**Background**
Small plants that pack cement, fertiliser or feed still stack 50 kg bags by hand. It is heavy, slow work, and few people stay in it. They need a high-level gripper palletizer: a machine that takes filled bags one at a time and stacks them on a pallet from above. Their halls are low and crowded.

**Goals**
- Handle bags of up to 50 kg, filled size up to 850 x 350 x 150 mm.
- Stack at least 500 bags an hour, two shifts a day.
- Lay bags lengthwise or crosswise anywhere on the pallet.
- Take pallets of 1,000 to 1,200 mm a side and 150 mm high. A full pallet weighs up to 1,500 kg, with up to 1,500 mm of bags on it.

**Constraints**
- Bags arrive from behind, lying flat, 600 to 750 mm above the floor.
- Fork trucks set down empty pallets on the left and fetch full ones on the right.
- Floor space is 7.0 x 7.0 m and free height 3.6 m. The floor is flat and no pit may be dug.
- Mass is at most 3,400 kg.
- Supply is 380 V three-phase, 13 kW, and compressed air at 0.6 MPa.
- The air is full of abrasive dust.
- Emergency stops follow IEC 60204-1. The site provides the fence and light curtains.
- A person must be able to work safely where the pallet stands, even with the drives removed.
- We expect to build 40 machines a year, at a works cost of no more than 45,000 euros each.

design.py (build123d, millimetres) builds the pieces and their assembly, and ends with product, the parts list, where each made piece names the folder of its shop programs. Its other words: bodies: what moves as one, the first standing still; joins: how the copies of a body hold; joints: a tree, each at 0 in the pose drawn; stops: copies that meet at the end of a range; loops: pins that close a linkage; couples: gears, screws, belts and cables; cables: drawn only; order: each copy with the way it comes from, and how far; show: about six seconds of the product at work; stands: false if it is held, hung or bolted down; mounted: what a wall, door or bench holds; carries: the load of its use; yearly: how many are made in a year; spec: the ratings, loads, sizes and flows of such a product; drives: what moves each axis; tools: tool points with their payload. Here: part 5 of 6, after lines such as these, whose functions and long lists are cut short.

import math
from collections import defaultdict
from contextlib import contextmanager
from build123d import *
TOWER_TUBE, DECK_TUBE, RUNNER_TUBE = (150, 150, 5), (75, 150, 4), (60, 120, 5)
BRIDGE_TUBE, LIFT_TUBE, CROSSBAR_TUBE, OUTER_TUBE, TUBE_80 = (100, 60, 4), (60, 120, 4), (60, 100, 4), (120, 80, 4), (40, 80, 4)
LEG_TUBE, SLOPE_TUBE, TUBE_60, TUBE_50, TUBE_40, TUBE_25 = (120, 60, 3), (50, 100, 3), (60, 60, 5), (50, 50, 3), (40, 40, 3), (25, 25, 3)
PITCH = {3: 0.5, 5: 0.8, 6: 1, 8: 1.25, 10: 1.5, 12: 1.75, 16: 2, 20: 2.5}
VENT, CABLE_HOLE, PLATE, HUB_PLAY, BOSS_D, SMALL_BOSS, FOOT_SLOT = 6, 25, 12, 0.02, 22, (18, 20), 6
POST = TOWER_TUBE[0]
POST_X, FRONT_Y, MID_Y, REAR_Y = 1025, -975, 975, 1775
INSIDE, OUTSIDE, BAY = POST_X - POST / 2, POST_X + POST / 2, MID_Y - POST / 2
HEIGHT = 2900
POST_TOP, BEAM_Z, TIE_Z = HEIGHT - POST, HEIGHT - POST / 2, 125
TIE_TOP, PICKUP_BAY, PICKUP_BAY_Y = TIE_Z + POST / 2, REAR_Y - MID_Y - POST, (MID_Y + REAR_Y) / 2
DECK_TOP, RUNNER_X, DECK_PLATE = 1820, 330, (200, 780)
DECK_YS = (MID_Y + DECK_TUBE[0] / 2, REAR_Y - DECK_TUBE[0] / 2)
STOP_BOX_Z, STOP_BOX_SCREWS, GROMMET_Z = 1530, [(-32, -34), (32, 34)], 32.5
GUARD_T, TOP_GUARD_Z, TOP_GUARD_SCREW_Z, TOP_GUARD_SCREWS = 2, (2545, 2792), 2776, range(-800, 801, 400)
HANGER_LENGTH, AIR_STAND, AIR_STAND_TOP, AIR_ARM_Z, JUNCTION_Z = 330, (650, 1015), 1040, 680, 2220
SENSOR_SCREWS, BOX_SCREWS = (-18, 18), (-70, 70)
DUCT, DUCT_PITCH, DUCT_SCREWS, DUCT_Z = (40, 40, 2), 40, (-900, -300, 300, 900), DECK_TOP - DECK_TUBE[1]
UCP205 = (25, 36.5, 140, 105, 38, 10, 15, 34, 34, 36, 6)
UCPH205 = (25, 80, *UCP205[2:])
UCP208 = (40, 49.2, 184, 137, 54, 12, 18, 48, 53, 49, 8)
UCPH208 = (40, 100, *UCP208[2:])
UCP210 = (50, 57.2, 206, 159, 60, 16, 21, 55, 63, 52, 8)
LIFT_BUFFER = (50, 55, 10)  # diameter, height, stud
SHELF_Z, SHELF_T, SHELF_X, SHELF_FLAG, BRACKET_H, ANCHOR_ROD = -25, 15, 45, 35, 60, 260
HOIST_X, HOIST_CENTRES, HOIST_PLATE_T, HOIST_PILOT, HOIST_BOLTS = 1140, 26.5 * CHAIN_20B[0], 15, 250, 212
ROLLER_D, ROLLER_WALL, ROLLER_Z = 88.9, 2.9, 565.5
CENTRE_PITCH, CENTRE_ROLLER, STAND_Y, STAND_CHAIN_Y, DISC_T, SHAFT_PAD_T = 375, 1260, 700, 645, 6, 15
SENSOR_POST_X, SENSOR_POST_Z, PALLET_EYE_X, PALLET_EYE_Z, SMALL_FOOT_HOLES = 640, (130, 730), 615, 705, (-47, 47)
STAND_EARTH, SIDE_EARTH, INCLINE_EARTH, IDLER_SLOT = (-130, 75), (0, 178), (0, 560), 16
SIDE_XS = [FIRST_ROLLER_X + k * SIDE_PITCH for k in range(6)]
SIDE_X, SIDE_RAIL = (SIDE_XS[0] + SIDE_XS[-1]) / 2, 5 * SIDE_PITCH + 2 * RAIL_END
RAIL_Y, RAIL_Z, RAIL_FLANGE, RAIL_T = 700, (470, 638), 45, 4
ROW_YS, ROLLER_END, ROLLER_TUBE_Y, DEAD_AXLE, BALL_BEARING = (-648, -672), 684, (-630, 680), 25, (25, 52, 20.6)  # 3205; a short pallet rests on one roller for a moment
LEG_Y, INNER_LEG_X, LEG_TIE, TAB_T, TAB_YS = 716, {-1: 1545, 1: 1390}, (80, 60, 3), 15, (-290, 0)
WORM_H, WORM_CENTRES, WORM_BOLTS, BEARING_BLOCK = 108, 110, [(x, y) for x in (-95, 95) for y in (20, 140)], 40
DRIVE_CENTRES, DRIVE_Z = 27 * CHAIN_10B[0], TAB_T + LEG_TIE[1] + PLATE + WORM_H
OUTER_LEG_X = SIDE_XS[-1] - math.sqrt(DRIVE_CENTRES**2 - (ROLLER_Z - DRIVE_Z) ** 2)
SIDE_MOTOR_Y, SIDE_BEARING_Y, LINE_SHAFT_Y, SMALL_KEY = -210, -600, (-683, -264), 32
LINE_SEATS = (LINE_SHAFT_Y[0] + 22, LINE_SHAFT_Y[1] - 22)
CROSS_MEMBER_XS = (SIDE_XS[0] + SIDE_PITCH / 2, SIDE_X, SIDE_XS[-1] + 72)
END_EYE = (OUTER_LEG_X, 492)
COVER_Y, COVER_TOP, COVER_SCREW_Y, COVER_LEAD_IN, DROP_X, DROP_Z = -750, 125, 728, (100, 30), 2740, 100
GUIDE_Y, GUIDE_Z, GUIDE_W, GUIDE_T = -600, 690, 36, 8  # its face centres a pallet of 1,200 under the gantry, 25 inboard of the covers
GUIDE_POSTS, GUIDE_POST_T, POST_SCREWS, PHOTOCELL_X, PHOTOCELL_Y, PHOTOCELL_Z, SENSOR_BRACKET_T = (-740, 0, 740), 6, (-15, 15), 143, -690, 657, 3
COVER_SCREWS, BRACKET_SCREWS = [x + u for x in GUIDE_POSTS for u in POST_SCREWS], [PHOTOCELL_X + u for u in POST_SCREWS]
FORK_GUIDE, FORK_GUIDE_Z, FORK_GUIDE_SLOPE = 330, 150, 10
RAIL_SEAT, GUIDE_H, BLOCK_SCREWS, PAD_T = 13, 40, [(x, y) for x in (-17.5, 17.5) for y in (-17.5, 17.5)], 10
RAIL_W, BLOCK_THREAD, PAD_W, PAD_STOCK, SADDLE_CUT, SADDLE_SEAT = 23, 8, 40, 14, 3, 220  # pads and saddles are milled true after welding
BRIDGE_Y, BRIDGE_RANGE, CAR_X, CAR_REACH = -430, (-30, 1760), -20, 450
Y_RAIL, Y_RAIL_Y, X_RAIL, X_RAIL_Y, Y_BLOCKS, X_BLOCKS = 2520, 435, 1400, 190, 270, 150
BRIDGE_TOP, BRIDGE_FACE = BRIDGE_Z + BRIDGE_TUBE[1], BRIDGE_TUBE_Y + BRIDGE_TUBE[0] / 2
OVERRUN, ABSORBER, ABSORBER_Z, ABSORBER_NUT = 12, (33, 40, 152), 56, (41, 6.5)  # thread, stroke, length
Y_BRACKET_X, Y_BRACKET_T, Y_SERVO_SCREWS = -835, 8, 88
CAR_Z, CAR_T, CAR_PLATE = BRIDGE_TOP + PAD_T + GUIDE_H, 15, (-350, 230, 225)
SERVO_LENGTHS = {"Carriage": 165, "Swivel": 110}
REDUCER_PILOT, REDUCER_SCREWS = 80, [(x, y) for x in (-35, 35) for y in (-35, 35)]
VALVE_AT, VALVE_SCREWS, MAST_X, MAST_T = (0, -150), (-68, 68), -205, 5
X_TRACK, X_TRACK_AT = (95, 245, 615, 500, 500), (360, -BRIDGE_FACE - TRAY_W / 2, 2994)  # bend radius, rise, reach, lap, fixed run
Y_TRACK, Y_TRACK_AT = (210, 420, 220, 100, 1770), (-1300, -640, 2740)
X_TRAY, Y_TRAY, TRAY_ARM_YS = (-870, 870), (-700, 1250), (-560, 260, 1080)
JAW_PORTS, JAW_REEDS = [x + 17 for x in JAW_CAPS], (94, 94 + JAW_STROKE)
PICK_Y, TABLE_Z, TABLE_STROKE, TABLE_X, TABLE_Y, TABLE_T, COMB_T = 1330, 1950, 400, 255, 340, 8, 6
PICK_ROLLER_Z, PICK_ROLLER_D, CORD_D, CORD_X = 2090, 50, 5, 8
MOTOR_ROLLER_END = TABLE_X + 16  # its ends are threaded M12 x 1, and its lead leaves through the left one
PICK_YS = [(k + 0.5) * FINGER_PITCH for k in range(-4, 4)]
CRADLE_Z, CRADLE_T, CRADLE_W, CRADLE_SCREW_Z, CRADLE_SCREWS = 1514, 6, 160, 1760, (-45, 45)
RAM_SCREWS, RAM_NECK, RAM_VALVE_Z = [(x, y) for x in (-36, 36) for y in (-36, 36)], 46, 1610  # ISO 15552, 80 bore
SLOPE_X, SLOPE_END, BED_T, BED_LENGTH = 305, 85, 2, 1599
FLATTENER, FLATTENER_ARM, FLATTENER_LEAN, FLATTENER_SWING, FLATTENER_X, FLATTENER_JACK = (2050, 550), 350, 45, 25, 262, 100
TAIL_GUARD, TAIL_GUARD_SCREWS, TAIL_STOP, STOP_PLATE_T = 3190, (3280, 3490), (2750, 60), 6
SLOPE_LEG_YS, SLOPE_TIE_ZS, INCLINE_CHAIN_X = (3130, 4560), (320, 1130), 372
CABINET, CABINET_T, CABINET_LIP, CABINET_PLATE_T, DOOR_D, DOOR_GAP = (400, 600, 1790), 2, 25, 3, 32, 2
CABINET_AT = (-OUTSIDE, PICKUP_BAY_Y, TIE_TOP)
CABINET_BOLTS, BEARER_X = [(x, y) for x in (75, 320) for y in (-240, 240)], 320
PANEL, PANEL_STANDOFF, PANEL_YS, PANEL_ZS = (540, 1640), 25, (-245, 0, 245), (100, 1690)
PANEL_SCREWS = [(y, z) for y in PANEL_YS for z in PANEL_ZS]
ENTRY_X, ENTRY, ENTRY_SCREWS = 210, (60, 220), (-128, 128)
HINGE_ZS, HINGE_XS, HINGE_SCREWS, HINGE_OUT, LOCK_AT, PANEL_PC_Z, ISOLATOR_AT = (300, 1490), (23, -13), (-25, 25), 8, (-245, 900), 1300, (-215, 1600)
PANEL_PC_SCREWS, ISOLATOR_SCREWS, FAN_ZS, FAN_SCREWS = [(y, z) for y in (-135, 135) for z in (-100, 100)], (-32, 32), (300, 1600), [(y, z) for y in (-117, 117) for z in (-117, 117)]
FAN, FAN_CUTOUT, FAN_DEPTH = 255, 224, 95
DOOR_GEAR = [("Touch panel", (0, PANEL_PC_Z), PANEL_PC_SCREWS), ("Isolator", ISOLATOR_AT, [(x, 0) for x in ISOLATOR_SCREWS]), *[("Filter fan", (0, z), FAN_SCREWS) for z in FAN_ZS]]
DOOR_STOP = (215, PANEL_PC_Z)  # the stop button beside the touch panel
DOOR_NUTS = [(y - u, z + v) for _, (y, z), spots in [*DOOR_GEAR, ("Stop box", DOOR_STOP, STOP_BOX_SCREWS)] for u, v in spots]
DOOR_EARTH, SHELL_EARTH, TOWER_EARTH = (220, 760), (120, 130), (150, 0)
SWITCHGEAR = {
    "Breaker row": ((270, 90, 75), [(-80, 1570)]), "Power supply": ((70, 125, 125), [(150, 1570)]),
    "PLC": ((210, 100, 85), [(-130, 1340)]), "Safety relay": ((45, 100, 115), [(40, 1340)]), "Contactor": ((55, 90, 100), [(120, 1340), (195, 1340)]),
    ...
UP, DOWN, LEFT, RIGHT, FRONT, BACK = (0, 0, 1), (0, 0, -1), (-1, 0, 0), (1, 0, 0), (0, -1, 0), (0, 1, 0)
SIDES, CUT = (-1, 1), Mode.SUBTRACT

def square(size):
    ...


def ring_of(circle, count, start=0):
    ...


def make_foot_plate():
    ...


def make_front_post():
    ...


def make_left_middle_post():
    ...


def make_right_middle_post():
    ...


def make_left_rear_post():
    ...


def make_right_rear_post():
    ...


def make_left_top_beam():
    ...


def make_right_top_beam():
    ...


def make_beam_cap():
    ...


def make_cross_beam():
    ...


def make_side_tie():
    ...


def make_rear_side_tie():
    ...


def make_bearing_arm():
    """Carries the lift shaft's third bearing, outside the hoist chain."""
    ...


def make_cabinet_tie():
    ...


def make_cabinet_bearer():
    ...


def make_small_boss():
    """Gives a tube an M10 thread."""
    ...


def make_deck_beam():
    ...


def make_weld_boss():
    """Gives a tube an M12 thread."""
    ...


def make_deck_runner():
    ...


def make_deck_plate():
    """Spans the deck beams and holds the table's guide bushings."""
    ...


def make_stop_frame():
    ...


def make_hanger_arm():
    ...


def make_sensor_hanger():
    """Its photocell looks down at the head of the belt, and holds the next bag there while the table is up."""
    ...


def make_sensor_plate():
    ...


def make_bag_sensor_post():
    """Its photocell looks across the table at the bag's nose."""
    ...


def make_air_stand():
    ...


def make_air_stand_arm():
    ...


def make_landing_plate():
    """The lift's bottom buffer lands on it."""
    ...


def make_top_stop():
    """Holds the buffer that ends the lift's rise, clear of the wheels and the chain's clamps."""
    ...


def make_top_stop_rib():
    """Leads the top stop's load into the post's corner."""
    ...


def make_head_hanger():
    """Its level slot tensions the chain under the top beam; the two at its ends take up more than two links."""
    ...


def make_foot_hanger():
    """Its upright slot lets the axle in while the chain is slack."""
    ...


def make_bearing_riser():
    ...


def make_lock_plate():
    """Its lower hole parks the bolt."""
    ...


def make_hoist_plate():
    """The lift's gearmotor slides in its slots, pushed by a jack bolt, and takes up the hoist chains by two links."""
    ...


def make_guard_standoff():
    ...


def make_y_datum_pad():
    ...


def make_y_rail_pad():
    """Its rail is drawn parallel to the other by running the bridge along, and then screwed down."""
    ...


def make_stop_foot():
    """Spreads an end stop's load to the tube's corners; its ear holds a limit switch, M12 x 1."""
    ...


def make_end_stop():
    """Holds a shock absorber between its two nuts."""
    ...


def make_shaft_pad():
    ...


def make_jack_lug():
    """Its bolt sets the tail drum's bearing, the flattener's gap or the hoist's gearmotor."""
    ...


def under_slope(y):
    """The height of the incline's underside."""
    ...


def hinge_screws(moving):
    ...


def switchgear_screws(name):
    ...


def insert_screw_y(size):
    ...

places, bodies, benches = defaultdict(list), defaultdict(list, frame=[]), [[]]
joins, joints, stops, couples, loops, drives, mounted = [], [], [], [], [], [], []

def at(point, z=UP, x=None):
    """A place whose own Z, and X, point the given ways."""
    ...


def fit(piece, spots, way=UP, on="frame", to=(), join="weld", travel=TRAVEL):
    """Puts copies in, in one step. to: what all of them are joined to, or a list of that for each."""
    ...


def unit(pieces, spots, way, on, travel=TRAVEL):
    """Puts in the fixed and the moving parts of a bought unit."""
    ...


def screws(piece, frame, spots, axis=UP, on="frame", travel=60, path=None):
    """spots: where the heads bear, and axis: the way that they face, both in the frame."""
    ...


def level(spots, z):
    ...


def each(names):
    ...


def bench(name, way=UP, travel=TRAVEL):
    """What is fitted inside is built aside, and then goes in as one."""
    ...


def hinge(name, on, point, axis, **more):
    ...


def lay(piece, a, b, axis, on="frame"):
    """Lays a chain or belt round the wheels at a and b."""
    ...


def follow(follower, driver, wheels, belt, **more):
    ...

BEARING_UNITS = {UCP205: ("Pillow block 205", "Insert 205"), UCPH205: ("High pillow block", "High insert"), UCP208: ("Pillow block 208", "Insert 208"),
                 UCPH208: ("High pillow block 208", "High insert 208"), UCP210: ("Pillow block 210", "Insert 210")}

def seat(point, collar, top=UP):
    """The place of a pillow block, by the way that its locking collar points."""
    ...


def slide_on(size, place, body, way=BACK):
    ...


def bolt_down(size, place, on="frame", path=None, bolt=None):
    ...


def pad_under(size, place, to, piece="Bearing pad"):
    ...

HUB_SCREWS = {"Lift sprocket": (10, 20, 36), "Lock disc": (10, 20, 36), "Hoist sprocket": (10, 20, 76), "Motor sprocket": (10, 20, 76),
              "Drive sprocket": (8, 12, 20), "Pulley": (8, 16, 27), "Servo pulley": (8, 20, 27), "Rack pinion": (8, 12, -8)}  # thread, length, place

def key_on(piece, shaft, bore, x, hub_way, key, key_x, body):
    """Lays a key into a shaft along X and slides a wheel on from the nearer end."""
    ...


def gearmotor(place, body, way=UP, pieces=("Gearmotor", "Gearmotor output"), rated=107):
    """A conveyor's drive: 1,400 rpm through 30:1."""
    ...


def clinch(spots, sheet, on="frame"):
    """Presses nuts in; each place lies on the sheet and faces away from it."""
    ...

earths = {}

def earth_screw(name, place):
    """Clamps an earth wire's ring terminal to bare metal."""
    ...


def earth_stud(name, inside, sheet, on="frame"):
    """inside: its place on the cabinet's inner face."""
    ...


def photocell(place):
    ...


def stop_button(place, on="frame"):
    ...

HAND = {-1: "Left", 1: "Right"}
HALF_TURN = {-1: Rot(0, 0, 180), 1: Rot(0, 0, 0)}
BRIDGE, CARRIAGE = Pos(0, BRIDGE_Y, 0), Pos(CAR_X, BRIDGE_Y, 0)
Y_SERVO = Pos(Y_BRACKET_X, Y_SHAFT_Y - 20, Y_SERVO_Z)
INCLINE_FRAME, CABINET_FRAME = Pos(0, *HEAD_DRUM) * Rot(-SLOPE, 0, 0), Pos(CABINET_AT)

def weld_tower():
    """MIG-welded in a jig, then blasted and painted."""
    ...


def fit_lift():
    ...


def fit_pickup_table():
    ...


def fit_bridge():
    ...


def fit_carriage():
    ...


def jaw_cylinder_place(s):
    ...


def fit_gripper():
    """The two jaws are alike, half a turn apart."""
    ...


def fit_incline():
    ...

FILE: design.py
def fit_side_conveyor(s):
    name, centre = ("infeed conveyor", "outfeed conveyor")[s > 0], Pos(s * SIDE_X, 0, 0)
    x, tie_z = s * OUTER_LEG_X, TAB_T + LEG_TIE[1] / 2
    motor, bearing, shaft = Pos(x, SIDE_MOTOR_Y, DRIVE_Z), seat((x, SIDE_BEARING_Y, DRIVE_Z), BACK), at((x, 0, DRIVE_Z), UP, BACK)
    with bench(name, (s, 0, 0), 500):
        rails = fit("Conveyor rail", [centre * Pos(0, t * RAIL_Y, 0) * HALF_TURN[t] for t in SIDES])
        clinch([centre * at((u, -COVER_SCREW_Y, RAIL_Z[1] - RAIL_T), DOWN) for u in COVER_SCREWS + BRACKET_SCREWS * (s < 0)], rails[:1])
        fit("Cross member", [(s * u, 0, ROLLER_Z) for u in CROSS_MEMBER_XS[:2]], to=rails)
        if s < 0:
            fit("Cross member", [(-CROSS_MEMBER_XS[2], 0, ROLLER_Z)], to=rails)
        else:
            fit("Pallet stop", [(CROSS_MEMBER_XS[2], 0, RAIL_Z[1] - TUBE_80[1] / 2)], to=rails)
            fit("Cross member", [Pos(END_EYE[0], 0, END_EYE[1]) * Rot(0, -90, 0)], to=rails)
        for u in (INNER_LEG_X[s], OUTER_LEG_X):
            spots = [(s * u, t * LEG_Y, 0) for t in SIDES]
            legs = fit("Conveyor leg", spots, DOWN, to=each(rails))
            mounted.extend(fit("Conveyor foot", spots, DOWN, to=each(legs)))
            tie = fit("Leg tie", [(s * u, 0, tie_z)], (s, 0, 0), to=legs)
        mounted.extend(fit("Anchor tab", [Pos(x, y, 0) * HALF_TURN[-s] for y in TAB_YS], DOWN, to=tie))
        pad_under(UCPH205, bearing, tie, "Bearing block")
        fit("Side motor plate", [motor * Pos(0, 0, -WORM_H)], to=tie)
        if s < 0:
            fit("Fork guide", [Pos(x - LEG_TUBE[0] / 2, -LEG_Y, FORK_GUIDE_Z) * Rot(0, -FORK_GUIDE_SLOPE, 0)], LEFT, to=legs[:1])
        with bench(f"{name} drive", [(0, 0, 30), (s * 900, 0, 0)]):
            fit("Line shaft", [shaft], UP, name)
            slide_on(UCPH205, bearing, name, FRONT)
            driver = key_on("Drive sprocket", shaft, 25, ROW_YS[1], 1, "Key 8x7x32", LINE_SEATS[0], name)
            fit("Key 8x7x32", [shaft * Pos(LINE_SEATS[1], 0, 0)], UP, name)
            sleeve = shaft * at((LINE_SHAFT_Y[1] + 2, 0, 0), RIGHT, UP)
            fit("Coupling", [sleeve], BACK, name)
            gearmotor(motor, name, BACK, (f"{HAND[s]} worm gearmotor", f"{HAND[s]} worm output"), 165)  # 1.1 kW
            screws("Set screw M8x12", sleeve, [(0, 24.5, z) for z in (-25, 25)], BACK, name)
        bolt_down(UCPH205, bearing)
        screws("Bolt M10x40", motor, level(WORM_BOLTS, 15 - WORM_H))
        screws("Lock nut M10", motor, level(WORM_BOLTS, -WORM_H - PLATE), DOWN, travel=20)
        earth_screw(s, motor * Pos(*SIDE_EARTH, -WORM_H))
        train = [(name, driver, (x, DRIVE_Z))]
        for k, u in enumerate(SIDE_XS[::-1]):
            body, place = f"{name.split()[0]} roller {k + 1}", at((s * u, 0, ROLLER_Z), BACK)
            with bench(body):
                shell = fit("Side roller tube", [place], UP, body)
                ends = fit("Sprocket head", [place], FRONT, body, shell) + fit("Roller end", [place * Pos(0, 0, ROLLER_END)], BACK, body, shell)
                for t, end in zip(SIDES, ends):
                    joins.append([unit(("Roller bearing", "Roller bearing ring"), place * at((0, 0, t * ROLLER_END), (0, 0, -t)), (0, t, 0), (body, "frame"))[0], end, "press"])
                fit("Dead axle", [place], BACK, travel=1500)
                for t in SIDES:
                    fit("Axle spacer", [place * at((0, 0, t * ROLLER_END), (0, 0, t))], (0, t, 0))
            hinge(body, "frame", place.position, BACK)
            train.append((body, ends[0], (s * u, ROLLER_Z)))
        for t in SIDES:
            screws("Bolt M10x25", Pos(), [(s * u, t * (RAIL_Y + RAIL_T), ROLLER_Z) for u in SIDE_XS], (0, t, 0))
        for k, (a, b) in enumerate(zip(train, train[1:])):
            y = ROW_YS[1 - k % 2]
            follow(b[0], a[0], [b[1], a[1]], lay("Roller chain" if k else "Drive chain", *[(w[2][0], y, w[2][1]) for w in (a, b)], BACK))
        fit(f"{HAND[s]} chain cover", [centre], FRONT)
        top = RAIL_Z[1] + GUARD_T
        if s < 0:
            fit("Sensor bracket", [centre * Pos(PHOTOCELL_X, 0, 0)])
            screws("Button screw M5x12", centre, [(u, -COVER_SCREW_Y, top + SENSOR_BRACKET_T) for u in BRACKET_SCREWS])
            photocell(centre * at((PHOTOCELL_X, PHOTOCELL_Y, PHOTOCELL_Z), BACK))
            fit("Guide post", [centre * Pos(u, 0, 0) for u in GUIDE_POSTS])
            screws("Button screw M5x16", centre, [(u, -COVER_SCREW_Y, top + GUIDE_POST_T) for u in COVER_SCREWS])
            fit("Pallet guide", [centre * Pos(0, GUIDE_Y, GUIDE_Z)])
            screws("Bolt M8x12", centre, [(u, GUIDE_Y - GUIDE_T - GUIDE_POST_T, GUIDE_Z) for u in GUIDE_POSTS], FRONT)
        else:
            screws("Button screw M5x10", centre, [(u, -COVER_SCREW_Y, top) for u in COVER_SCREWS])
            photocell(at((END_EYE[0], 0, END_EYE[1] + TUBE_40[0] / 2), UP, BACK))


def fit_cabinet():
    frame, (d, w, h), t = CABINET_FRAME, CABINET, CABINET_PLATE_T
    panel_x, door_x = d - CABINET_T - PANEL_STANDOFF, -DOOR_GAP - DOOR_D
    pins = [frame * Pos(-DOOR_GAP / 2, w / 2 + HINGE_OUT, z) for z in HINGE_ZS]
    facing = lambda x, y, z: frame * at((x, y, z), LEFT, FRONT)
    fit("Grommet", [at((s * POST_X, FRONT_Y + POST / 2, GROMMET_Z), BACK) for s in SIDES], BACK, travel=60)
    earth_screw("tower", at((-OUTSIDE, PICKUP_BAY_Y + TOWER_EARTH[0], TIE_Z + TOWER_EARTH[1]), LEFT))
    with bench("cabinet", [(0, 0, 15), (-600, 0, 0)]):
        shell = fit("Cabinet shell", [frame])
        fit("Panel rail", [frame * Pos(panel_x + PANEL_STANDOFF / 2, 0, z) for z in PANEL_ZS], LEFT, to=shell, travel=500)
        clinch([frame * at((x, w / 2 - CABINET_T, z), FRONT) for x, z in hinge_screws(False)], shell)
        earth_stud("shell", frame * at((SHELL_EARTH[0], w / 2 - CABINET_T, SHELL_EARTH[1]), FRONT), shell)
        for piece, z, way in (("Cabinet floor", 0, DOWN), ("Cabinet roof", h - t, UP)):
            clinch([frame * at((ENTRY_X, y, z), DOWN) for y in ENTRY_SCREWS], fit(piece, [frame * Pos(0, 0, z)], way, to=shell))
            fit("Cable entry", [frame * Pos(ENTRY_X, 0, z + t)], travel=60)
            screws("Button screw M5x10", frame, [(ENTRY_X, y, z + t + 5) for y in ENTRY_SCREWS])
        for pin in pins:
            unit(("Hinge leaf", "Door leaf"), pin, BACK, ("frame", "door"))
            screws("Button screw M5x10", pin, [(HINGE_XS[0], 4 - HINGE_OUT, z) for z in HINGE_SCREWS], BACK)
    screws("Bolt M10x16", frame, level(CABINET_BOLTS, t))
    with bench("switchgear", LEFT, 600):
        fit("Mounting plate", [frame * Pos(panel_x, 0, 0)])
        for name, (_, spots) in SWITCHGEAR.items():
            fit(name, [facing(panel_x - t, y, z) for y, z in spots], LEFT)
            screws("Button screw M5x12", frame, [(panel_x - t - 6, y, z) for y, z in switchgear_screws(name)], LEFT, travel=220)
    screws("Button screw M6x12", frame, [(panel_x - t, y, z) for y, z in PANEL_SCREWS], LEFT)
    with bench("door", LEFT):
        door = fit("Cabinet door", [frame], UP, "door")
        clinch([frame * at((door_x + CABINET_T, y, z), RIGHT) for y, z in DOOR_NUTS], door, "door")
        clinch([frame * at((x, w / 2 - CABINET_T, z), FRONT) for x, z in hinge_screws(True)], door, "door")
        earth_stud("door", frame * at((door_x + CABINET_T, *DOOR_EARTH), RIGHT), door, "door")
        for piece, spot, holes_at in DOOR_GEAR:
            fit(piece, [facing(door_x, *spot)], LEFT, "door")
            screws("Button screw M5x12", facing(door_x, *spot), level(holes_at, 6), UP, "door")
        stop_button(facing(door_x, *DOOR_STOP), "door")
        lock = frame * at((door_x + CABINET_T, *LOCK_AT), RIGHT)
        latch = unit(("Lock case", "Lock cam"), lock, RIGHT, ("door", "lock"))
        screws("Button screw M5x8", lock, [(x, 0, -CABINET_T) for x in ISOLATOR_SCREWS], DOWN, "door")
    for pin in pins:
        screws("Button screw M5x10", pin, [(HINGE_XS[1], 4 - HINGE_OUT, z) for z in HINGE_SCREWS], BACK, "door", 12)
    hinge("door", "frame", pins[0].position, DOWN, range=[0, 95], holds_by="hand")
    hinge("lock", "door", lock.position, RIGHT, range=[0, 90], holds_by=latch)
    box = at((40 - POST_X, REAR_Y - POST / 2, JUNCTION_Z), FRONT)
    fit("Junction box", [box], FRONT, travel=100)
    screws("Cap screw M5x12", box, [(0, y, 6) for y in BOX_SCREWS], travel=90)
    for s in SIDES:
        stop_button(at((s * POST_X, FRONT_Y - POST / 2, STOP_BOX_Z), FRONT))


weld_tower()
fit_lift()
fit_pickup_table()
fit_bridge()
fit_carriage()
fit_gripper()
fit_cabinet()
fit_incline()
for hand in SIDES:
    fit_side_conveyor(hand)


# ---------------------------------------------------------------- cables and hoses

# The ties that hold the cables to the frame every 300, the ducts over those on the floor and the plugs are left out
cables = []
TRAILING, FIXED, HOSE, EARTH = "black rubber", "#c4c6c2 plastic", "#17181c plastic", "#8fb01e plastic"
ENTRY_AT, PANEL_FACE = CABINET_AT[0] + ENTRY_X, CABINET_AT[0] + CABINET[0] - CABINET_T - PANEL_STANDOFF - CABINET_PLATE_T
ROOF_Z, DUCT_X, CABINET_BACK = CABINET_AT[2] + CABINET[2], -965, CABINET_AT[0] + CABINET[0] + 15
LANE, LANE_Z = 11, Y_TRACK_AT[2] - 5  # cables lie side by side in the chains
JUNCTION = Pos(40 - POST_X, REAR_Y - POST / 2 - 35, JUNCTION_Z)
roof_lanes, floor_lanes = iter(range(1280, 1480, 19)), iter([(ENTRY_AT + x, y) for y in range(1282, 1480, 17) for x in (-13, 13)])


def cable(d, finish, *route):
    """route: corners, each with its radius if that isn't five diameters; a name among them is the body of those that follow."""
    body, marks = "frame", []
    for item in route:
        if isinstance(item, str):
            body = item
        else:
            marks.append((body, Vector(*item[:3]), item[3] if len(item) > 3 else 5 * d))
    legs = [b[1] - a[1] for a, b in zip(marks, marks[1:])]
    room = [leg.length / (1 if k in (0, len(legs) - 1) else 2) - 0.5 for k, leg in enumerate(legs)]
    through = [(*marks[0][:2], legs[0])]
    for k, (body, corner, r) in enumerate(marks[1:-1]):
        (u, v), half = (leg.normalized() for leg in legs[k:k + 2]), math.radians(legs[k].get_angle(legs[k + 1])) / 2
        back = min(*room[k:k + 2], max(r * math.tan(half), 5))
        middle = [(body, corner + (v - u).normalized() * (back * math.tan(half / 2)), u + v)] if back > 60 else []
        through += [(body, corner - u * back, u), *middle, (body, corner + v * back, v)]
    through.append((*marks[-1][:2], legs[-1]))
    cables.append({"d": d, "finish": finish, "through": [[body, [round(v, 2) for v in p], [round(v, 4) for v in way.normalized()]] for body, p, way in through]})


def on(place, *points):
    return [tuple((place * Pos(point)).position) for point in points]


def terminal(name, k=0, row=-1, way=0):
    (w, h, d), spots = SWITCHGEAR[name]
    return PANEL_FACE - d + 12, CABINET_AT[1] + spots[k][0] + 17 * (way - (int(w // 18) - 1) / 2), CABINET_AT[2] + spots[k][1] + row * 0.39 * h


def from_roof(end):
    """From a terminal up the cabinet's duct and out through its roof."""
    y = next(roof_lanes)
    return end, (DUCT_X, *end[1:]), (DUCT_X, y, ROOF_Z - 240), (ENTRY_AT, y, ROOF_Z - 110), (ENTRY_AT, y, ROOF_Z + 70)


def from_floor(d, end=None):
    """From a terminal down through the cabinet's floor; then along X on the ground."""
    x, y = next(floor_lanes)
    if end is None:
        end = terminal("Terminal strip", 0, -1, round((y - CABINET_AT[1]) / 17) + 11)
        return (end, (x, end[1], end[2]), (x, y, TIE_TOP + 80)), x, y, d / 2 + 1
    return (end, (DUCT_X, *end[1:]), (DUCT_X, y, 430), (x, y, TIE_TOP + 90)), x, y, d / 2 + 1


def ground_run(d, across, *rest, end=None, finish=FIXED):
    """A cable that leaves the cabinet below, runs on the ground to x = across, and goes on through rest, where None stands for that ground's height."""
    start, x, y, z = from_floor(d, end)
    cable(d, finish, *start, (x, y, z), (across, y, z), *[p if isinstance(p, str) else (*p[:2], z if p[2] is None else p[2]) for p in rest])


def long_chain(offset, layer=0):
    """From the rear of the tray, round the loop and to the chain's moving end."""
    x, y, z, (r, rise, *_) = Y_TRACK_AT[0] + offset, PICKUP_BAY_Y - offset, LANE_Z + layer, Y_TRACK
    bend, top = Y_TRACK_AT[1] - r + 2 + layer, Y_TRACK_AT[2] + rise - layer
    return (10 - POST_X, y, ROOF_Z + 260 - 12 * layer), (10 - POST_X, y, z - 35), (x + 130, y, z - 35), (x, y, z), (x, Y_TRAY[1] - 60, z), "bridge", (x, bend, z, r - 6 - layer), (x, bend, top, r - 6 - layer)


def to_carriage(d, finish, lane, start, *rest):
    """Through both cable chains; lane 0 lies nearest the carriage."""
    o, (r, rise, reach, *_), (x, y, z) = (lane - 2.5) * LANE, X_TRACK, X_TRACK_AT
    y, top, turn = BRIDGE_Y + y - o, Y_TRACK_AT[2] + Y_TRACK[1], BRIDGE_Y + 130 + o
    cable(d, finish, *start, *long_chain(o), (Y_TRACK_AT[0] + o, turn - 2 * o, top), (-1150 - o, turn - 2 * o, top + 10), (-1150 - o, y, top + 50), (-880, y, z - 5), "carriage",
          (x + r, y, z - 5, r - 4), (x + r, y, z + 2 * r, r - 4), (x + 90 - reach, y, z + rise, r), (x - reach - 70 - o, y, z + rise), *rest)


def wire_gantry():
    top, valve = X_TRACK_AT[2] + X_TRACK[1], CARRIAGE * Pos(*VALVE_AT, CAR_Z + CAR_T)
    aside = lambda lane, y: (X_TRACK_AT[0] - X_TRACK[2] - 70 - (lane - 2.5) * LANE, y, top)
    plug = lambda place, x, y, z: on(place, (x, y, top + 25 - place.position.Z), (x, y, z))
    air = places["Air unit"][0]
    riser = (*on(air, (-120, 35, 50)), (INSIDE + 30, 1085, 985), (INSIDE + 30, 1085, 1650), (CABINET_BACK, 1085, 1650), (CABINET_BACK, 1085, ROOF_Z + 60))
    to_carriage(10, HOSE, 0, riser, aside(0, -610), *plug(valve, 44, 0, 105))
    to_carriage(8, TRAILING, 1, from_roof(terminal("PLC", 0, 1, 2)), aside(1, -560), *plug(valve, 15, 20, 62))
    for lane, d, drive, servo, y in ((2, 9, 0, "Swivel", 10), (3, 7, 0, "Swivel", 45), (4, 9, 1, "Carriage", 10), (5, 7, 1, "Carriage", 45)):
        to_carriage(d, TRAILING, lane, from_roof(terminal("Servo drive", drive, 1, 1 + lane % 2)), aside(lane, -600 + 30 * lane), *plug(places[f"{servo} servo"][0], 0, SERVO_LENGTHS[servo] + y, 128))
    for d, way, x in ((10, 1, 115), (7, 2, 165)):
        start = from_roof(terminal("Servo drive", 2, 1, way))
        cable(d, TRAILING, *start, (-POST_X + 15 * way, 1480, 2300), (-POST_X + 15 * way, 1480, 2690 + 15 * way), *on(Y_SERVO, (x, -110, 140 + 15 * way), (x, 0, 140 + 15 * way), (x, 0, 110)))

    #.
    cable(10, FIXED, *from_roof(terminal("PLC", 0, 1, 8)), *on(JUNCTION, (0, 0, -160), (0, 0, -90)))
    gland = lambda k: on(JUNCTION, (20 * k - 50, 0, 90), (20 * k - 50, 0, 125 + 8 * k))
    tail = lambda k: on(places["Limit switch"][k], (0, 0, -95), (0, 0, -62))
    outside = -OUTSIDE - 8
    cable(4, FIXED, *gland(0), (outside, 1620, 2345), (outside, 1620, HEIGHT - 8), (outside, tail(2)[0][1] + 110, HEIGHT - 8), (outside, tail(2)[0][1] + 50, tail(2)[0][2]), *tail(2))
    cable(4, FIXED, *gland(1), (outside, tail(3)[0][1], 2353), (outside, tail(3)[0][1], POST_TOP), *tail(3))
    cable(4, FIXED, *gland(2), (outside - 15, 1120, 2361), (outside - 15, 820, tail(1)[0][2]), (tail(1)[0][0], 790, tail(1)[0][2]), *tail(1))
    for k, offset in ((4, LANE / 2), (5, -LANE / 2)):
        (x, _, z), y = tail(k)[0], BRIDGE_Y + 120 - offset
        way = [(-OUTSIDE - 70, y, BRIDGE_TOP + 20), (-OUTSIDE + 60, y, z), (x - 60, y, z)]
        cable(4, TRAILING, *gland(k - 1), *long_chain(offset, LANE)[1:], (Y_TRACK_AT[0] + offset, BRIDGE_Y + 230, Y_TRACK_AT[2] + Y_TRACK[1] - LANE), *way, *tail(k))
    eye = on(places["Photocell"][3], (0, -50, 15), (0, -27, 15))
    cable(4, FIXED, *gland(5), (-INSIDE + 12, REAR_Y, 2393), (-INSIDE + 12, REAR_Y, POST_TOP - 8), (eye[0][0], REAR_Y, POST_TOP - 8), (*eye[0][:2], POST_TOP - 8), *eye)

    # Two hoses and two reed switches' leads for each jaw pass down the hollow hub, where they twist with the swivel.
    bore = ring_of(38, 8, 22.5)
    for s in SIDES:
        place, jaw = jaw_cylinder_place(s), f"{HAND[s].lower()} jaw cylinder"
        ends = [on(place, (x, -85, -15), (x, -48, -15)) for x in JAW_PORTS] + [on(place, (x, -60, -62), (x, 0, -62), (x, 0, -39)) for x in JAW_REEDS]
        for k, (d, end, slot) in enumerate(zip((6, 6, 4, 4), ends, (3, 0, 2, 1))):
            x, y = (s * v for v in bore[slot])
            z = CAR_Z + CAR_T + 22 + 8 * (s > 0) + 8 * (abs(y) > 10) * (s > 0) + 4 * (d < 6) * (s < 0)
            cable(d, HOSE, "carriage", *on(CARRIAGE, (x, VALVE_AT[1] + 30, z), (x, y, z), (x, y, CAR_Z)), "swivel", *on(CARRIAGE, (x, y, end[0][2] - 6 * (k == 1))), jaw, *end)

def wire_ground():
    ground_run(18, -OUTSIDE - 60, (-OUTSIDE - 60, REAR_Y + 500, None))  # mains
    for d, way, y in ((14, 1, -35), (8, 3, 0), (7, 5, 35)):  # the hoist's motor, brake and thermistor, encoder
        end = on(places["Hoist gearmotor"][0], (-440, y, -370), (-345, y, -370))
        ground_run(d, end[0][0], *end, end=terminal("Lift inverter", 0, -1, way))
    box = on(places["Gearmotor"][0], (-100, 240, 90), (-45, 240, 90))
    ground_run(9, box[0][0], (*box[0][:2], None), *box, end=terminal("Conveyor inverter", 0, -1, 1))
    for k, s in enumerate(SIDES):
        x, behind = s * (INNER_LEG_X[s] + 150), RAIL_Y + RAIL_FLANGE + 15
        box = on(places[f"{HAND[s]} worm gearmotor"][0], (-s * 290, 128, WORM_CENTRES + 105))[0]
        ground_run(9, x, (x, behind, None), (x, behind, RAIL_Z[0] + 25), (box[0], behind, RAIL_Z[0] + 25), (box[0], behind, box[2]), box, end=terminal("Conveyor inverter", k + 1, -1, 1))
        eye = on(places["Photocell"][4 + k], (0, -48, 15), (0, -27, 15))
        if s < 0:
            x, y, z = -OUTSIDE - 65, PHOTOCELL_Y - 22, RAIL_Z[1] + 18
            ground_run(4, x, (x, y, None), (x, y, z), (eye[0][0] + 70, y, z), (eye[0][0] + 40, y, eye[0][2]), *eye)
        else:
            x, under, turn = x - 15, RAIL_Z[0] - 12, OUTER_LEG_X - LEG_TUBE[0]
            ground_run(4, x, (x, behind, None), (x, behind, under), (turn, behind, under), (turn, eye[0][1], under), (*eye[0][:2], under), *eye)
        eye = on(places["Photocell"][k], (0, -52, 15), (0, -27, 15))
        post = (eye[0][0], -STAND_Y - 38)
        ground_run(4, post[0], (*post, None), (*post, PALLET_EYE_Z - 100), *eye)

        # The stop buttons' cables run under the side ties, and up inside the front posts.
        x, post = s * (OUTSIDE + 75), s * POST_X
        ground_run(7, x, (x, BAY - 80, None), (post, BAY - 200, None), (post, 160 - BAY, None), (post, 70 - BAY, GROMMET_Z), (post, FRONT_Y, GROMMET_Z), (post, FRONT_Y, STOP_BOX_Z), *on(places["Stop button"][k + 1], (0, 0, 20)))
    tail = on(places["Limit switch"][0], (0, 0, -90), (0, 0, -62))
    ground_run(4, -OUTSIDE - 60, (-OUTSIDE - 60, BAY, None), (-OUTSIDE - 60, BAY, tail[0][2] - 60), (tail[0][0], 810, tail[0][2]), *tail)
    x, y = -SLOPE_X - SLOPE_TUBE[0] / 2 - STOP_PLATE_T, SLOPE_LEG_YS[1]
    button = on(places["Stop button"][3], (-85, -120, 0), (-85, 0, 0), (-85, 0, -30), (0, 0, -30), (0, 0, 20))
    ground_run(7, x - 70, (x - 70, y, None), (x, y, 90), (x, y, under_slope(y) + 60), *button)

    # The infeed's cables climb the cabinet's back and run under the deck.
    deck = DECK_TOP - DECK_TUBE[1] - 20
    box = on(places["Brake gearmotor"][0], (0, 360, 95), (0, 290, 95))
    ground_run(10, CABINET_BACK, (CABINET_BACK, REAR_Y - 110, 300), (CABINET_BACK, REAR_Y - 110, deck - 60), (box[0][0] - 120, REAR_Y, box[0][2]), *box, end=terminal("Conveyor inverter", 3, -1, 1))
    x, y = -MOTOR_ROLLER_END - 22, PICK_Y + PICK_YS[-1]
    ground_run(6, CABINET_BACK, (CABINET_BACK, y, 300), (CABINET_BACK, y, deck), (x - 130, y, deck), (x - 130, y, deck - 260), "table", (x, y, deck - 260), (x, y, PICK_ROLLER_Z), (-MOTOR_ROLLER_END, y, PICK_ROLLER_Z))
    eye, (x0, x1), y, z = on(places["Photocell"][2], (0, -52, 15), (0, -27, 15)), (-17 * DUCT_PITCH, -10 * DUCT_PITCH), MID_Y + DECK_TUBE[0] + 16, DUCT_Z - DUCT[1] / 2
    ground_run(4, x0, (x0, y, 300), (x0, y, z), (x0, DECK_YS[0], z), (x1, DECK_YS[0], z), (x1, y, z), (x1, y, DECK_TOP + 60), (*eye[0][:2], DECK_TOP + 160), *eye)
    valve, ram, air = (places[piece][0] for piece in ("Table valve", "Table cylinder", "Air unit"))
    front, side = PICK_Y - CRADLE_W / 2 - 25, lambda z: (CABINET_BACK, PICK_Y - CRADLE_W / 2 - 25, z)
    coil = on(valve, (-105, 0, 100), (-22, 0, 100))
    ground_run(5, CABINET_BACK, side(300), side(deck), (coil[0][0], front, deck), *coil)
    for k, z in enumerate((-80, -50 - TABLE_STROKE)):  # reed switches
        ground_run(4, CABINET_BACK, side(300), side(deck - 10 - 10 * k), (-20 * k, front, deck - 10 - 10 * k), *on(ram, (-20 * k, front - PICK_Y, z), (-20 * k, -44, z)))
    switch = on(air, (-98, -60, 36))[0]
    ground_run(5, switch[0], (*switch[:2], None), switch)

    inlet = on(air, (75, 20, 36), (20, 20, 36))
    cable(12, HOSE, (inlet[0][0], REAR_Y + 500, 7), (*inlet[0][:2], 7), *inlet)
    supply = on(valve, (0, -110, 100), (0, -22, 100))
    cable(10, HOSE, *on(air, (-120, 5, 50)), (INSIDE + 10, 1085, 955), (INSIDE + 10, 1110, 1620), (supply[0][0] + 220, PICK_Y, 1620), *supply)
    for s, z in zip(SIDES, (-19, -109 - TABLE_STROKE)):
        port = on(ram, (62, 0, z))[0]
        start = on(valve, (s * 14, -30, 40))[0]
        cable(10, HOSE, start, (*start[:2], CRADLE_Z - 50 - 20 * s), *([(130, PICK_Y, CRADLE_Z - 70)] * (s > 0)), (130, *port[1:]), port)


def wire_cabinet():
    def link(d, a, b, x=DUCT_X + 15):
        cable(d, TRAILING, a, (x, *a[1:]), (x, *b[1:]), b)

    def to_door(d, a, piece, point, k=0):
        end = on(places[piece][k], (*point[:2], point[2] - 50), point)
        hinge_y = CABINET_AT[1] + CABINET[1] / 2 - 60
        cable(d, TRAILING, a, (DUCT_X - 20, *a[1:]), (DUCT_X - 20, hinge_y, end[0][2] - 240), "door", (end[0][0] - 10, hinge_y - 60 - 90 * (piece == "Filter fan"), end[0][2] - 60), *end)

    to_door(12, terminal("Terminal strip", 0, 1, 20), "Isolator", (0, 0, -70))
    to_door(12, terminal("Breaker row", 0, 1, 0), "Isolator", (0, 8, -70))
    to_door(6, terminal("PLC", 0, -1, 9), "Touch panel", (0, -50, -40))
    to_door(7, terminal("Safety relay", 0, 1, 1), "Stop button", (0, 0, 20))
    for k in range(len(FAN_ZS)):
        to_door(4, terminal("Power supply", 0, 2 * k - 1, 2), "Filter fan", (108, 0, -FAN_DEPTH), k)
    breaker = lambda k, row, pole=1: terminal("Breaker row", 0, row, 3 * k + pole)  # main, power supply, servos, lift, conveyors
    link(10, breaker(0, -1), terminal("Contactor", 0, 1, 1))
    link(10, terminal("Contactor", 0, -1, 1), terminal("Contactor", 1, 1, 1))
    link(10, terminal("Contactor", 1, -1, 1), breaker(4, 1, 2))
    link(7, breaker(4, 1, 0), breaker(3, 1, 0))
    link(7, breaker(3, 1, 2), breaker(2, 1, 2))
    link(7, breaker(0, -1, 2), breaker(1, 1))
    link(6, breaker(1, -1), terminal("Power supply", 0, 1, 1))
    link(5, terminal("Power supply", 0, -1, 0), terminal("PLC", 0, 1, 10))
    link(5, terminal("Power supply", 0, -1, 1), terminal("Safety relay", 0, 1, 0))
    link(5, terminal("Safety relay", 0, -1, 1), terminal("Contactor", 0, -1, 0))
    link(7, terminal("Safety relay", 0, -1, 0), terminal("Terminal strip", 0, 1, 14))
    link(9, terminal("PLC", 0, -1, 5), terminal("Terminal strip", 0, 1, 8))
    link(6, terminal("Lift inverter", 0, 1, 6), terminal("Braking resistor", 0, 1, 1))
    bus = terminal("PLC", 0, -1, 1)
    for branch, name, numbers in ((2, "Servo drive", (2, 1, 0)), (3, "Lift inverter", (0,)), (4, "Conveyor inverter", range(4))):
        feed, row = breaker(branch, -1), 1 - 2 * (name == "Servo drive")
        for k in numbers:
            link(8, feed, feed := terminal(name, k, row, 0))
            link(5, bus, bus := terminal(name, k, row, 3), DUCT_X + 30)


def wire_earths():
    """From the earth terminals to cabinet, door and tower; from each conveyor motor's earth terminal to its frame."""
    ring = lambda name, z: on(earths[name], (0, 0, 60), (0, 0, z))
    start, door, hinge_y = terminal("Terminal strip", 0, 1, 22), ring("door", 10), CABINET_AT[1] + CABINET[1] / 2 - 40
    cable(5, EARTH, start, (DUCT_X - 40, *start[1:]), (DUCT_X - 40, hinge_y, door[0][2] - 200), "door", (door[0][0], door[0][1], door[0][2] - 60), *door)
    start, shell = terminal("Terminal strip", 0, -1, 22), ring("shell", 10)
    cable(5, EARTH, start, (shell[0][0], *start[1:]), *shell)
    tower = ring("tower", 2.75)
    ground_run(6, tower[0][0], (*tower[0][:2], None), *tower, finish=EARTH)
    for name, piece, *way in (("stand", "Gearmotor", (-45, 215, 75), (-130, 215, 75)), ("incline", "Brake gearmotor", (25, 290, 105), (25, INCLINE_EARTH[1], 105)),
                              *[(s, f"{HAND[s]} worm gearmotor", (-s * 260, 128, WORM_CENTRES + 120), (-s * 260, SIDE_EARTH[1], WORM_CENTRES + 120)) for s in SIDES]):
        cable(4, EARTH, *on(places[piece][0], *way), *ring(name, 2.75))


wire_gantry()
wire_ground()
wire_cabinet()
wire_earths()

# ---------------------------------------------------------------- materials, finishes and bought parts

WHITE, ORANGE, BLACK, CREAM, GREY = "#e9ebe6 paint", "#f8820e paint", "#1c1c1e paint", "#ebe6da paint", "#a6aa9d paint"
STEEL, SHAFT_STEEL, ALUMINIUM, SHEET = "mild steel S235", "steel C45", "aluminium 6061-T6", "steel DC01"

# The guards' cut edges are deburred and rounded before painting
MADE = {
    (STEEL, WHITE): """Foot plate, Front post, Left middle post, Right middle post, Left rear post, Right rear post, Left top beam, Right top beam, Beam cap, Cross beam, Cabinet tie, Bearing arm, Small boss,
        Side tie, Rear side tie, Cabinet bearer, Deck beam, Weld boss, Deck runner, Deck plate, Stop frame, Sensor hanger, Air stand, Air stand arm, Landing plate, Top stop, Head hanger, Foot hanger, Bearing riser,
        Hoist plate, Guard standoff, Y rail pad, End stop, Shaft pad, Tray arm, Y tray, Servo bracket, Belt tensioner, Small foot, Stand upright, Stand rail, Idler rail, Idler plate, Stand tie,
        Bearing pad, Stand motor plate, Sensor post, Left saddle, Right saddle, Bridge tube, Bridge horn, X rail pad, Rack pad, X tray, Bridge mast, Carriage mast, Table base, Table comb,
        Slope rail, Slope tie, Head prop, Long leg, Short leg, Flattener post, Belt bed, Tail slide, Jack lug, Short standoff, Incline guard, Incline motor plate,
        Hanger arm, Sensor plate, Bag sensor post, Y datum pad, Stop foot, Top stop rib, Lock plate, Hoist ring, Tail guard, Stop plate""",
    (STEEL, ORANGE): """Top guard, Post guard, Lift beam, Lift crossbar, Lift side, Lift beam cap, Outrigger, Wheel lug, Lift cheek, Chain bracket, Conveyor rail, Cross member, Fork guide,
        Left chain cover, Right chain cover, Pallet guide, Cradle, Outer crossbar, Anchor shelf, Pallet stop""",
    (STEEL, CREAM): """Conveyor foot, Conveyor leg, Leg tie, Anchor tab, Bearing block, Side motor plate, Guide post, Centre roller tube, Roller disc, Side roller tube, Roller end, Drum tube,
        Drum disc, Drum axle, Head drum axle, Flattener arm, Sensor bracket""",
    (STEEL, BLACK): "Hoist guard, Sprocket hood, Jaw shaft, Jaw arm, Jaw crank, Finger bar, Jaw side plate",
    ("structural steel S355", BLACK): "Lift tube, Cross tube, Left cross stub, Right cross stub, Finger",
    ("structural steel S355", CREAM): "Centre roller axle",
    ("alloy steel 42CrMo4", BLACK): "Lift stub, Hoist stub",
    (STEEL, GREY): "Cabinet floor, Cabinet roof, Panel rail",
    (SHEET, GREY): "Cabinet shell, Cabinet door",
    (STEEL, "zinc steel"): "Bearing shim, Axle spacer, Dead axle, Belt plate, Clamp cover, Table stem",
    ("galvanised steel DX51D", "zinc steel"): "Mounting plate",
    (SHAFT_STEEL, "blackened steel"): "Line shaft, Wheel stud, Sprocket axle, Chain clamp, Swivel gear, Swivel pinion, Lock disc",
    (ALUMINIUM, "aluminium"): "Belt block, Swivel hub, Gripper mount, Gripper beam, Gripper cross plate",
    (ALUMINIUM, ORANGE): "Carriage plate",
    ("stainless steel 304", "stainless steel"): "Bag stop",
    ("acetal (POM)", "#2a2a2a plastic"): "Guide wheel",
}
pieces = {name.strip(): {"folder": name.strip().lower().replace(" ", "_"), "material": material, "finish": finish} for (material, finish), names in MADE.items() for name in names.split(",")}


def thread(d, start, end, pitch=None, male=False):
    return {"male": male, "d": d, "pitch": pitch or PITCH[d], "from": list(start), "to": list(end)}


def tapped(d, spots, z0, z1):
    return [thread(d, (x, y, z0), (x, y, z1)) for x, y in spots]


def hub_thread(piece, bore, outside):
    d, _, z = HUB_SCREWS[piece]
    return [thread(d, (0, outside / 2, z), (0, bore / 2, z))]


def buy(name, *parts):
    """A part is (piece, material, finish, grams or None, threads)."""
    for piece, material, finish, grams, *threads in parts:
        pieces[piece] = {"bought": name, "material": material, "finish": finish, **({"grams": grams} if grams else {}), **({"threads": threads[0]} if threads else {})}


IRON, DARK, PLASTIC, BRIGHT, SILVER = "cast iron", "blackened steel", "#202022 plastic", "steel", "#8d908c paint"
for name in places:
    for kind, standard in (("Cap screw ", "ISO4762 "), ("Button screw ", "ISO7380 "), ("Bolt ", "ISO4017 "), ("Set screw ", "ISO4026 "), ("Nut ", "ISO4032 "), ("Lock nut ", "ISO7040 "), ("Washer ", "ISO7089 ")):
        if name.startswith(kind):
            pieces[name] = {"bought": name.replace(kind, standard)}
    if name.startswith("Key "):
        buy(name.replace("Key", "parallel key DIN 6885 A"), (name, SHAFT_STEEL, BRIGHT, None))
pieces["Dowel"], pieces["Anchor rod"] = {"bought": "ISO2338 8x24"}, {"bought": f"ROD M12x{ANCHOR_ROD}"}
pieces["Switch nut"] = pieces["Axle nut"] = {"bought": "ISO4035 M12x1"}
buy("heavy washer DIN 7349 M20", ("Axle washer", STEEL, "zinc steel", None))
buy("circlip DIN 472 47", ("Circlip", "spring steel", DARK, None))
pieces["Circlip"]["flexible"] = True
for size, label, finish in ((UCP205, "UCP205", "#b9bcb6 paint"), (UCPH205, "UCPH205", BLACK), (UCP208, "UCP208", WHITE), (UCPH208, "UCPH208", BLACK), (UCP210, "UCP210", BLACK)):
    y = insert_screw_y(size)
    buy(f"pillow block ball bearing {label}, sealed", (BEARING_UNITS[size][0], IRON, finish, None), (BEARING_UNITS[size][1], "bearing steel 100Cr6", BRIGHT, None, [thread(size[10], (0, y, size[8] / 2), (0, y, size[0] / 2))]))
buy("double-row ball bearing 3205-2RS", ("Roller bearing", "bearing steel 100Cr6", BRIGHT, 130), ("Roller bearing ring", "bearing steel 100Cr6", BRIGHT, 50))
buy("double-row ball bearing 3204-2RS", ("Wheel bearing", "bearing steel 100Cr6", BRIGHT, 120), ("Wheel bearing ring", "bearing steel 100Cr6", BRIGHT, 45))
buy("crossed-roller bearing RU124, sealed", ("Swivel outer ring", "bearing steel 100Cr6", BRIGHT, None), ("Swivel inner ring", "bearing steel 100Cr6", BRIGHT, None))
for axis, length in (("X", X_RAIL), ("Y", Y_RAIL)):
    buy(f"linear guide size 25 x {length}, blocks with wipers", (f"{axis} rail", "bearing steel 100Cr6", BRIGHT, None), (f"{axis} block", "bearing steel 100Cr6", BRIGHT, 510, tapped(6, BLOCK_SCREWS, GUIDE_H, GUIDE_H - BLOCK_THREAD)))
    buy(f"cable chain 50 x 90 for the {axis} axis", (f"{axis} cable chain run", "PA6-GF30", PLASTIC, None), (f"{axis} cable chain loop", "PA6-GF30", PLASTIC, None))
for name, links in (("Lift chain", 161), ("Link chain", 116), ("Hoist chain", 70)):
    buy(f"roller chain 20B-1, {links} links", (name, SHAFT_STEEL, DARK, links * 118))
for name, links in (("Roller chain", 59), ("Drive chain", 69), ("Zigzag chain", 402)):
    buy(f"roller chain 10B-1, {links} links", (name, SHAFT_STEEL, DARK, links * 15))
buy("sprocket 20B-1, 17 hardened teeth, bore 50", ("Lift sprocket", SHAFT_STEEL, DARK, None, hub_thread("Lift sprocket", 50, 96)))
buy("double sprocket for two chains 20B-1, 17 hardened teeth, bore 50", ("Hoist sprocket", SHAFT_STEEL, DARK, None, hub_thread("Hoist sprocket", 50, 96)))
buy("double sprocket for two chains 20B-1, 17 hardened teeth, bore 60", ("Motor sprocket", SHAFT_STEEL, DARK, None, hub_thread("Motor sprocket", 60, 96)))
buy("sprocket 10B-1, 15 hardened teeth, bore 25", ("Drive sprocket", SHAFT_STEEL, DARK, None, hub_thread("Drive sprocket", 25, 48)))
buy("weld-on sprocket 10B-1, 15 teeth", ("Roller sprocket", STEEL, DARK, None))
buy("weld-in double sprocket head 10B-1, 15 teeth, for 89 tube, bored 52", ("Sprocket head", STEEL, DARK, None))
buy("double idler sprocket 20B-1, 17 teeth, on ball bearings", ("Head sleeve", SHAFT_STEEL, BRIGHT, None), ("Head sprocket", SHAFT_STEEL, DARK, 9000))
buy("idler sprocket 20B-1, 17 teeth, on ball bearings", ("Foot sleeve", SHAFT_STEEL, BRIGHT, None), ("Foot sprocket", SHAFT_STEEL, DARK, 6500))
buy("idler sprocket 10B-1, 15 teeth, on a ball bearing", ("Idler sleeve", SHAFT_STEEL, BRIGHT, None), ("Chain idler", SHAFT_STEEL, DARK, None))
buy("timing pulley HTD 8M-30, 40 teeth, bore 40", ("Pulley", ALUMINIUM, "aluminium", None, hub_thread("Pulley", 40, 70)))
buy("timing pulley HTD 8M-30, 40 teeth, bore 25", ("Servo pulley", ALUMINIUM, "aluminium", None, hub_thread("Servo pulley", 25, 70)))
buy("idler pulley HTD 8M-30, 40 teeth, on ball bearings", ("Pulley sleeve", SHAFT_STEEL, BRIGHT, None), ("Idler pulley", ALUMINIUM, "aluminium", None))
buy("steel-cord timing belt HTD 8M-30, open-ended, 5192 long", ("Bridge belt", "TPU", "#f0f0ea plastic", None))
buy("timing belt HTD 880-8M-30", ("Servo belt", "rubber CR", "black rubber", None))
buy("rough-top conveyor belt 500 x 3, closed by a hinge lacing", ("Incline belt", "rubber", "black rubber", None))
buy("round belt 5 mm, endless", ("Round belt", "TPU", "#2f7d4a plastic", None))
buy("rigid keyed coupling, bore 25", ("Coupling", SHAFT_STEEL, DARK, None, [thread(8, (0, 24, z), (0, 12.5, z)) for z in (-25, 25)]))
buy("hardened rack module 3, 30 x 30 x 999", ("Rack", SHAFT_STEEL, BRIGHT, None))
buy("hardened spur pinion module 3, 32 teeth, bore 20", ("Rack pinion", SHAFT_STEEL, BRIGHT, None, hub_thread("Rack pinion", 20, 44)))
buy("helical geared motor 400 V 0.55 kW, 30:1, with thermal switch", ("Gearmotor", IRON, "#1b1c2c paint", 16500), ("Gearmotor output", SHAFT_STEEL, BRIGHT, None))
buy("helical geared brake motor 400 V 0.55 kW, 30:1, spring brake 5 N m, with thermal switch", ("Brake gearmotor", IRON, "#1b1c2c paint", 19500), ("Brake gearmotor output", SHAFT_STEEL, BRIGHT, None))
for hand in HAND.values():
    buy(f"worm geared motor 400 V 1.1 kW, 30:1, {hand.lower()}-hand, with thermal switch", (f"{hand} worm gearmotor", ALUMINIUM, BLACK, 31000), (f"{hand} worm output", SHAFT_STEEL, BRIGHT, None))
buy("bevel-helical geared brake motor 400 V 5.5 kW, 65:1, with encoder and thermistor", ("Hoist gearmotor", IRON, "#d5d7d2 paint", 148000, [thread(16, (0, y, z), (-20, y, z)) for y, z in square(HOIST_BOLTS)]), ("Hoist output", SHAFT_STEEL, BRIGHT, None))
buy("servo motor 400 V 1.5 kW with 9 N m brake, absolute encoder and planetary gearbox 10:1", ("Bridge servo", ALUMINIUM, BLACK, 12800, [thread(8, (0, y, z), (18, y, z)) for y, z in square(Y_SERVO_SCREWS)]), ("Bridge servo output", SHAFT_STEEL, BRIGHT, 900))
for name, label, grams in (("Carriage", "1 kW with 4.5 N m brake,", 8200), ("Swivel", "0.75 kW with", 6600)):
    buy(f"servo motor 400 V {label} absolute encoder and right-angle planetary gearbox 10:1", (f"{name} servo", ALUMINIUM, "#14161f paint", grams, tapped(6, REDUCER_SCREWS, 0, 14)), (f"{name} servo output", SHAFT_STEEL, BRIGHT, 600))
buy("pneumatic cylinder ISO 15552, 63 x 65, cushioned, with extended rod, eye, fork, check valves and reed switches", ("Jaw cylinder", ALUMINIUM, "#4c4e48 paint", 2000), ("Jaw piston", SHAFT_STEEL, BRIGHT, 950))
buy("pneumatic cylinder ISO 15552, 80 x 400, cushioned, with reed switches", ("Table cylinder", ALUMINIUM, SILVER, 4300, tapped(10, RAM_SCREWS, 0, -18)), ("Table piston", SHAFT_STEEL, BRIGHT, 2500, [thread(20, (0, 0, RAM_NECK + 38), (0, 0, RAM_NECK), 1.5, True)]))
buy("clevis foot for a 63 cylinder", ("Clevis foot", ALUMINIUM, "aluminium", None))
buy("shoulder screw ISO 7379 16 x 32", ("Shoulder screw", "alloy steel 42CrMo4", DARK, None, [thread(12, (0, 0, -48), (0, 0, -32), male=True)]))
buy("flanged linear ball bushing LMF30L with hardened shaft", ("Guide bushing", "bearing steel 100Cr6", BRIGHT, 720), ("Guide rod", "hardened shaft steel", "chrome", None, tapped(12, [(0, 0)], 0, -28)))
AXLE_THREADS = [thread(8, (0, 0, s * TABLE_X), (0, 0, s * (TABLE_X - 18))) for s in SIDES]
buy("grooved conveyor roller 50 x 510 on ball bearings", ("Pickup axle", STEEL, BRIGHT, 650, AXLE_THREADS), ("Pickup roller", STEEL, "zinc steel", 1000))
buy("grooved motor roller 50 x 510, 24 V 50 W, 30 m/min, ends M12 x 1", ("Motor roller", STEEL, "zinc steel", 1100),
    ("Motor roller axle", STEEL, BRIGHT, 1900, [thread(12, (0, 0, s * MOTOR_ROLLER_END), (0, 0, s * TABLE_X), 1, True) for s in SIDES]))
buy("steel conveyor roller 150 x 500 on ball bearings, axle tapped M12", ("Flattener roller", STEEL, "zinc steel", None),
    ("Flattener axle", STEEL, BRIGHT, None, [thread(12, (0, 0, s * FLATTENER_X), (0, 0, s * (FLATTENER_X - 24))) for s in SIDES]))
buy("rubber buffer {} x {} with M{} stud".format(*LIFT_BUFFER), ("Lift buffer", "rubber NR", "black rubber", None, [thread(LIFT_BUFFER[2], (0, 0, -11), (0, 0, 0), male=True)]))
buy("hydraulic shock absorber M33 x 1.5, stroke 40, 250 J a stroke", ("Shock absorber", SHAFT_STEEL, DARK, 600, [thread(ABSORBER[0], (0, 0, -12 - ABSORBER[1]), (0, 0, -ABSORBER[2]), 1.5, True)]))
buy("lock nut M33 x 1.5", ("Absorber nut", STEEL, DARK, None, [thread(ABSORBER[0], (0, 0, 0), (0, 0, ABSORBER_NUT[1]), 1.5)]))
buy("inductive proximity switch M12, 24 V, 4 mm range on all metals", ("Limit switch", "brass C360", "chrome", 30, [thread(12, (0, 0, 0), (0, 0, -50), 1, True)]))
buy("diffuse photoelectric sensor 24 V", ("Photocell", "ABS", "#2b1a1c plastic", 40))
buy("emergency stop station, two NC contacts", ("Stop box", "PC", "#e8b80e plastic", 160), ("Stop button", "PA6", "#4a1210 plastic", 60))
buy("clamping lever M10", ("Clamp lever", "PA6-GF30", PLASTIC, 180, [thread(10, (0, 0, -14), (0, 0, 0), male=True)]))
buy("valve terminal 24 V, two 5/2 impulse valves and eight inputs", ("Valve terminal", ALUMINIUM, "#2c2e2a paint", 900))
buy("solenoid valve 5/3 24 V with regulator", ("Table valve", ALUMINIUM, SILVER, 1100))
buy("air service unit G1/2 with dump valve and pressure switch", ("Air unit", ALUMINIUM, "#3a3c40 paint", 1400))
buy("junction box IP65 with terminals", ("Junction box", "PC", "#dfe1dc plastic", 450))
buy("slotted wiring duct 40 x 40 with lid", ("Wiring duct", "PVC", "#5d605c plastic", None))
buy("cable entry frame with grommets and strain relief", ("Cable entry", "PA6-GF30", PLASTIC, None))
buy("touch screen 10 inch, 24 V", ("Touch panel", "ABS", "#24262b plastic", 1100))
buy("lockable isolator 400 V 40 A", ("Isolator", "PA6-GF30 V0", "#c0281e plastic", 250))
buy("filter fan 24 V 19 W, 230 m3/h", ("Filter fan", "ABS V0", "#c9ccc4 plastic", 2000))
pieces["Clinch nut"] = {"bought": "CLINCH M5"}
buy("rubber grommet for a 25 hole", ("Grommet", "rubber EPDM", "black rubber", None))
buy("cabinet hinge 80", ("Hinge leaf", "zinc", BLACK, None), ("Door leaf", "zinc", BLACK, None))
buy("quarter-turn cabinet lock with detent", ("Lock case", "zinc", "chrome", None, tapped(5, [(x, 0) for x in ISOLATOR_SCREWS], 0, 6)), ("Lock cam", "zinc", "chrome", None))
for name, label, finish, grams in (
        ("Breaker row", "five three-pole circuit breakers 400 V: 32 A main, 4, 16, 20 and 16 A", "#e4e4e0", 1900), ("Power supply", "power supply 400 V to 24 V 20 A", "#aeb2b6", 1200),
        ("PLC", "PLC 24 V, 32 inputs, 16 outputs, motion bus", "#4b5560", 800), ("Safety relay", "dual-channel safety relay 24 V with instant and delayed contacts", "#e8c81e", 320), ("Contactor", "contactor 400 V 40 A, coil 24 V", "#55585c", 600),
        ("Servo drive", "servo drive 400 V 1.5 kW, 16 A peak, with safe torque off, brake output and braking resistor", "#26282c", 1900), ("Braking resistor", "braking resistor 75 ohm 400 W with thermal switch", "#b9bcbf", 1500),
        ("Lift inverter", "inverter 400 V 7.5 kW with brake output and encoder input", "#30343a", 3600), ("Conveyor inverter", "inverter 400 V 1.5 kW with brake relay", "#30343a", 1100),
        ("Terminal strip", "terminal strip with earth terminals, 24 V fuses and the motor roller's driver", "#8f9396", 900)):
    buy(label, (name, "PC-ABS V0", finish + " plastic", grams))


def copies(name, piece):
    return [place * piece for place in places[name]]


if __name__ == "__main__":
    assembly = Compound(children=[
        *copies("Foot plate", make_foot_plate()),  # Foot plate
        *copies("Front post", make_front_post()),  # Front post
        *copies("Left middle post", make_left_middle_post()),  # Left middle post
        *copies("Left rear post", make_left_rear_post()),  # Left rear post
        *copies("Side tie", make_side_tie()),  # Side tie
        *copies("Cabinet tie", make_cabinet_tie()),  # Cabinet tie
        *copies("Left top beam", make_left_top_beam()),  # Left top beam
        *copies("Beam cap", make_beam_cap()),  # Beam cap
        *copies("Right middle post", make_right_middle_post()),  # Right middle post
        *copies("Right rear post", make_right_rear_post()),  # Right rear post
        *copies("Rear side tie", make_rear_side_tie()),  # Rear side tie
        *copies("Right top beam", make_right_top_beam()),  # Right top beam
        *copies("Cross beam", make_cross_beam()),  # Cross beam
        *copies("Cabinet bearer", make_cabinet_bearer()),  # Cabinet bearer
        *copies("Small boss", make_small_boss()),  # Small boss
        *copies("Deck beam", make_deck_beam()),  # Deck beam
        *copies("Weld boss", make_weld_boss()),  # Weld boss
        *copies("Deck runner", make_deck_runner()),  # Deck runner
        *copies("Deck plate", make_deck_plate()),  # Deck plate
        *copies("Stop frame", make_stop_frame()),  # Stop frame
        *copies("Hanger arm", make_hanger_arm()),  # Hanger arm
        *copies("Sensor hanger", make_sensor_hanger()),  # Sensor hanger
        *copies("Sensor plate", make_sensor_plate()),  # Sensor plate
        *copies("Bag sensor post", make_bag_sensor_post()),  # Bag sensor post
        *copies("Shaft pad", make_shaft_pad()),  # Shaft pad
        *copies("Y datum pad", make_y_datum_pad()),  # Y datum pad
        *copies("Stop foot", make_stop_foot()),  # Stop foot
        *copies("End stop", make_end_stop()),  # End stop
        *copies("Bearing riser", make_bearing_riser()),  # Bearing riser
        *copies("Head hanger", make_head_hanger()),  # Head hanger
        *copies("Foot hanger", make_foot_hanger()),  # Foot hanger
        *copies("Landing plate", make_landing_plate()),  # Landing plate
        *copies("Top stop", make_top_stop()),  # Top stop
        *copies("Top stop rib", make_top_stop_rib()),  # Top stop rib
        *copies("Y rail pad", make_y_rail_pad()),  # Y rail pad
        *copies("Lock plate", make_lock_plate()),  # Lock plate
        *copies("Bearing arm", make_bearing_arm()),  # Bearing arm
        *copies("Air stand", make_air_stand()),  # Air stand
        *copies("Air stand arm", make_air_stand_arm()),  # Air stand arm
        *copies("Hoist plate", make_hoist_plate()),  # Hoist plate
        *copies("Jack lug", make_jack_lug()),  # Jack lug
        *copies("Guard standoff", make_guard_standoff()),  # Guard standoff
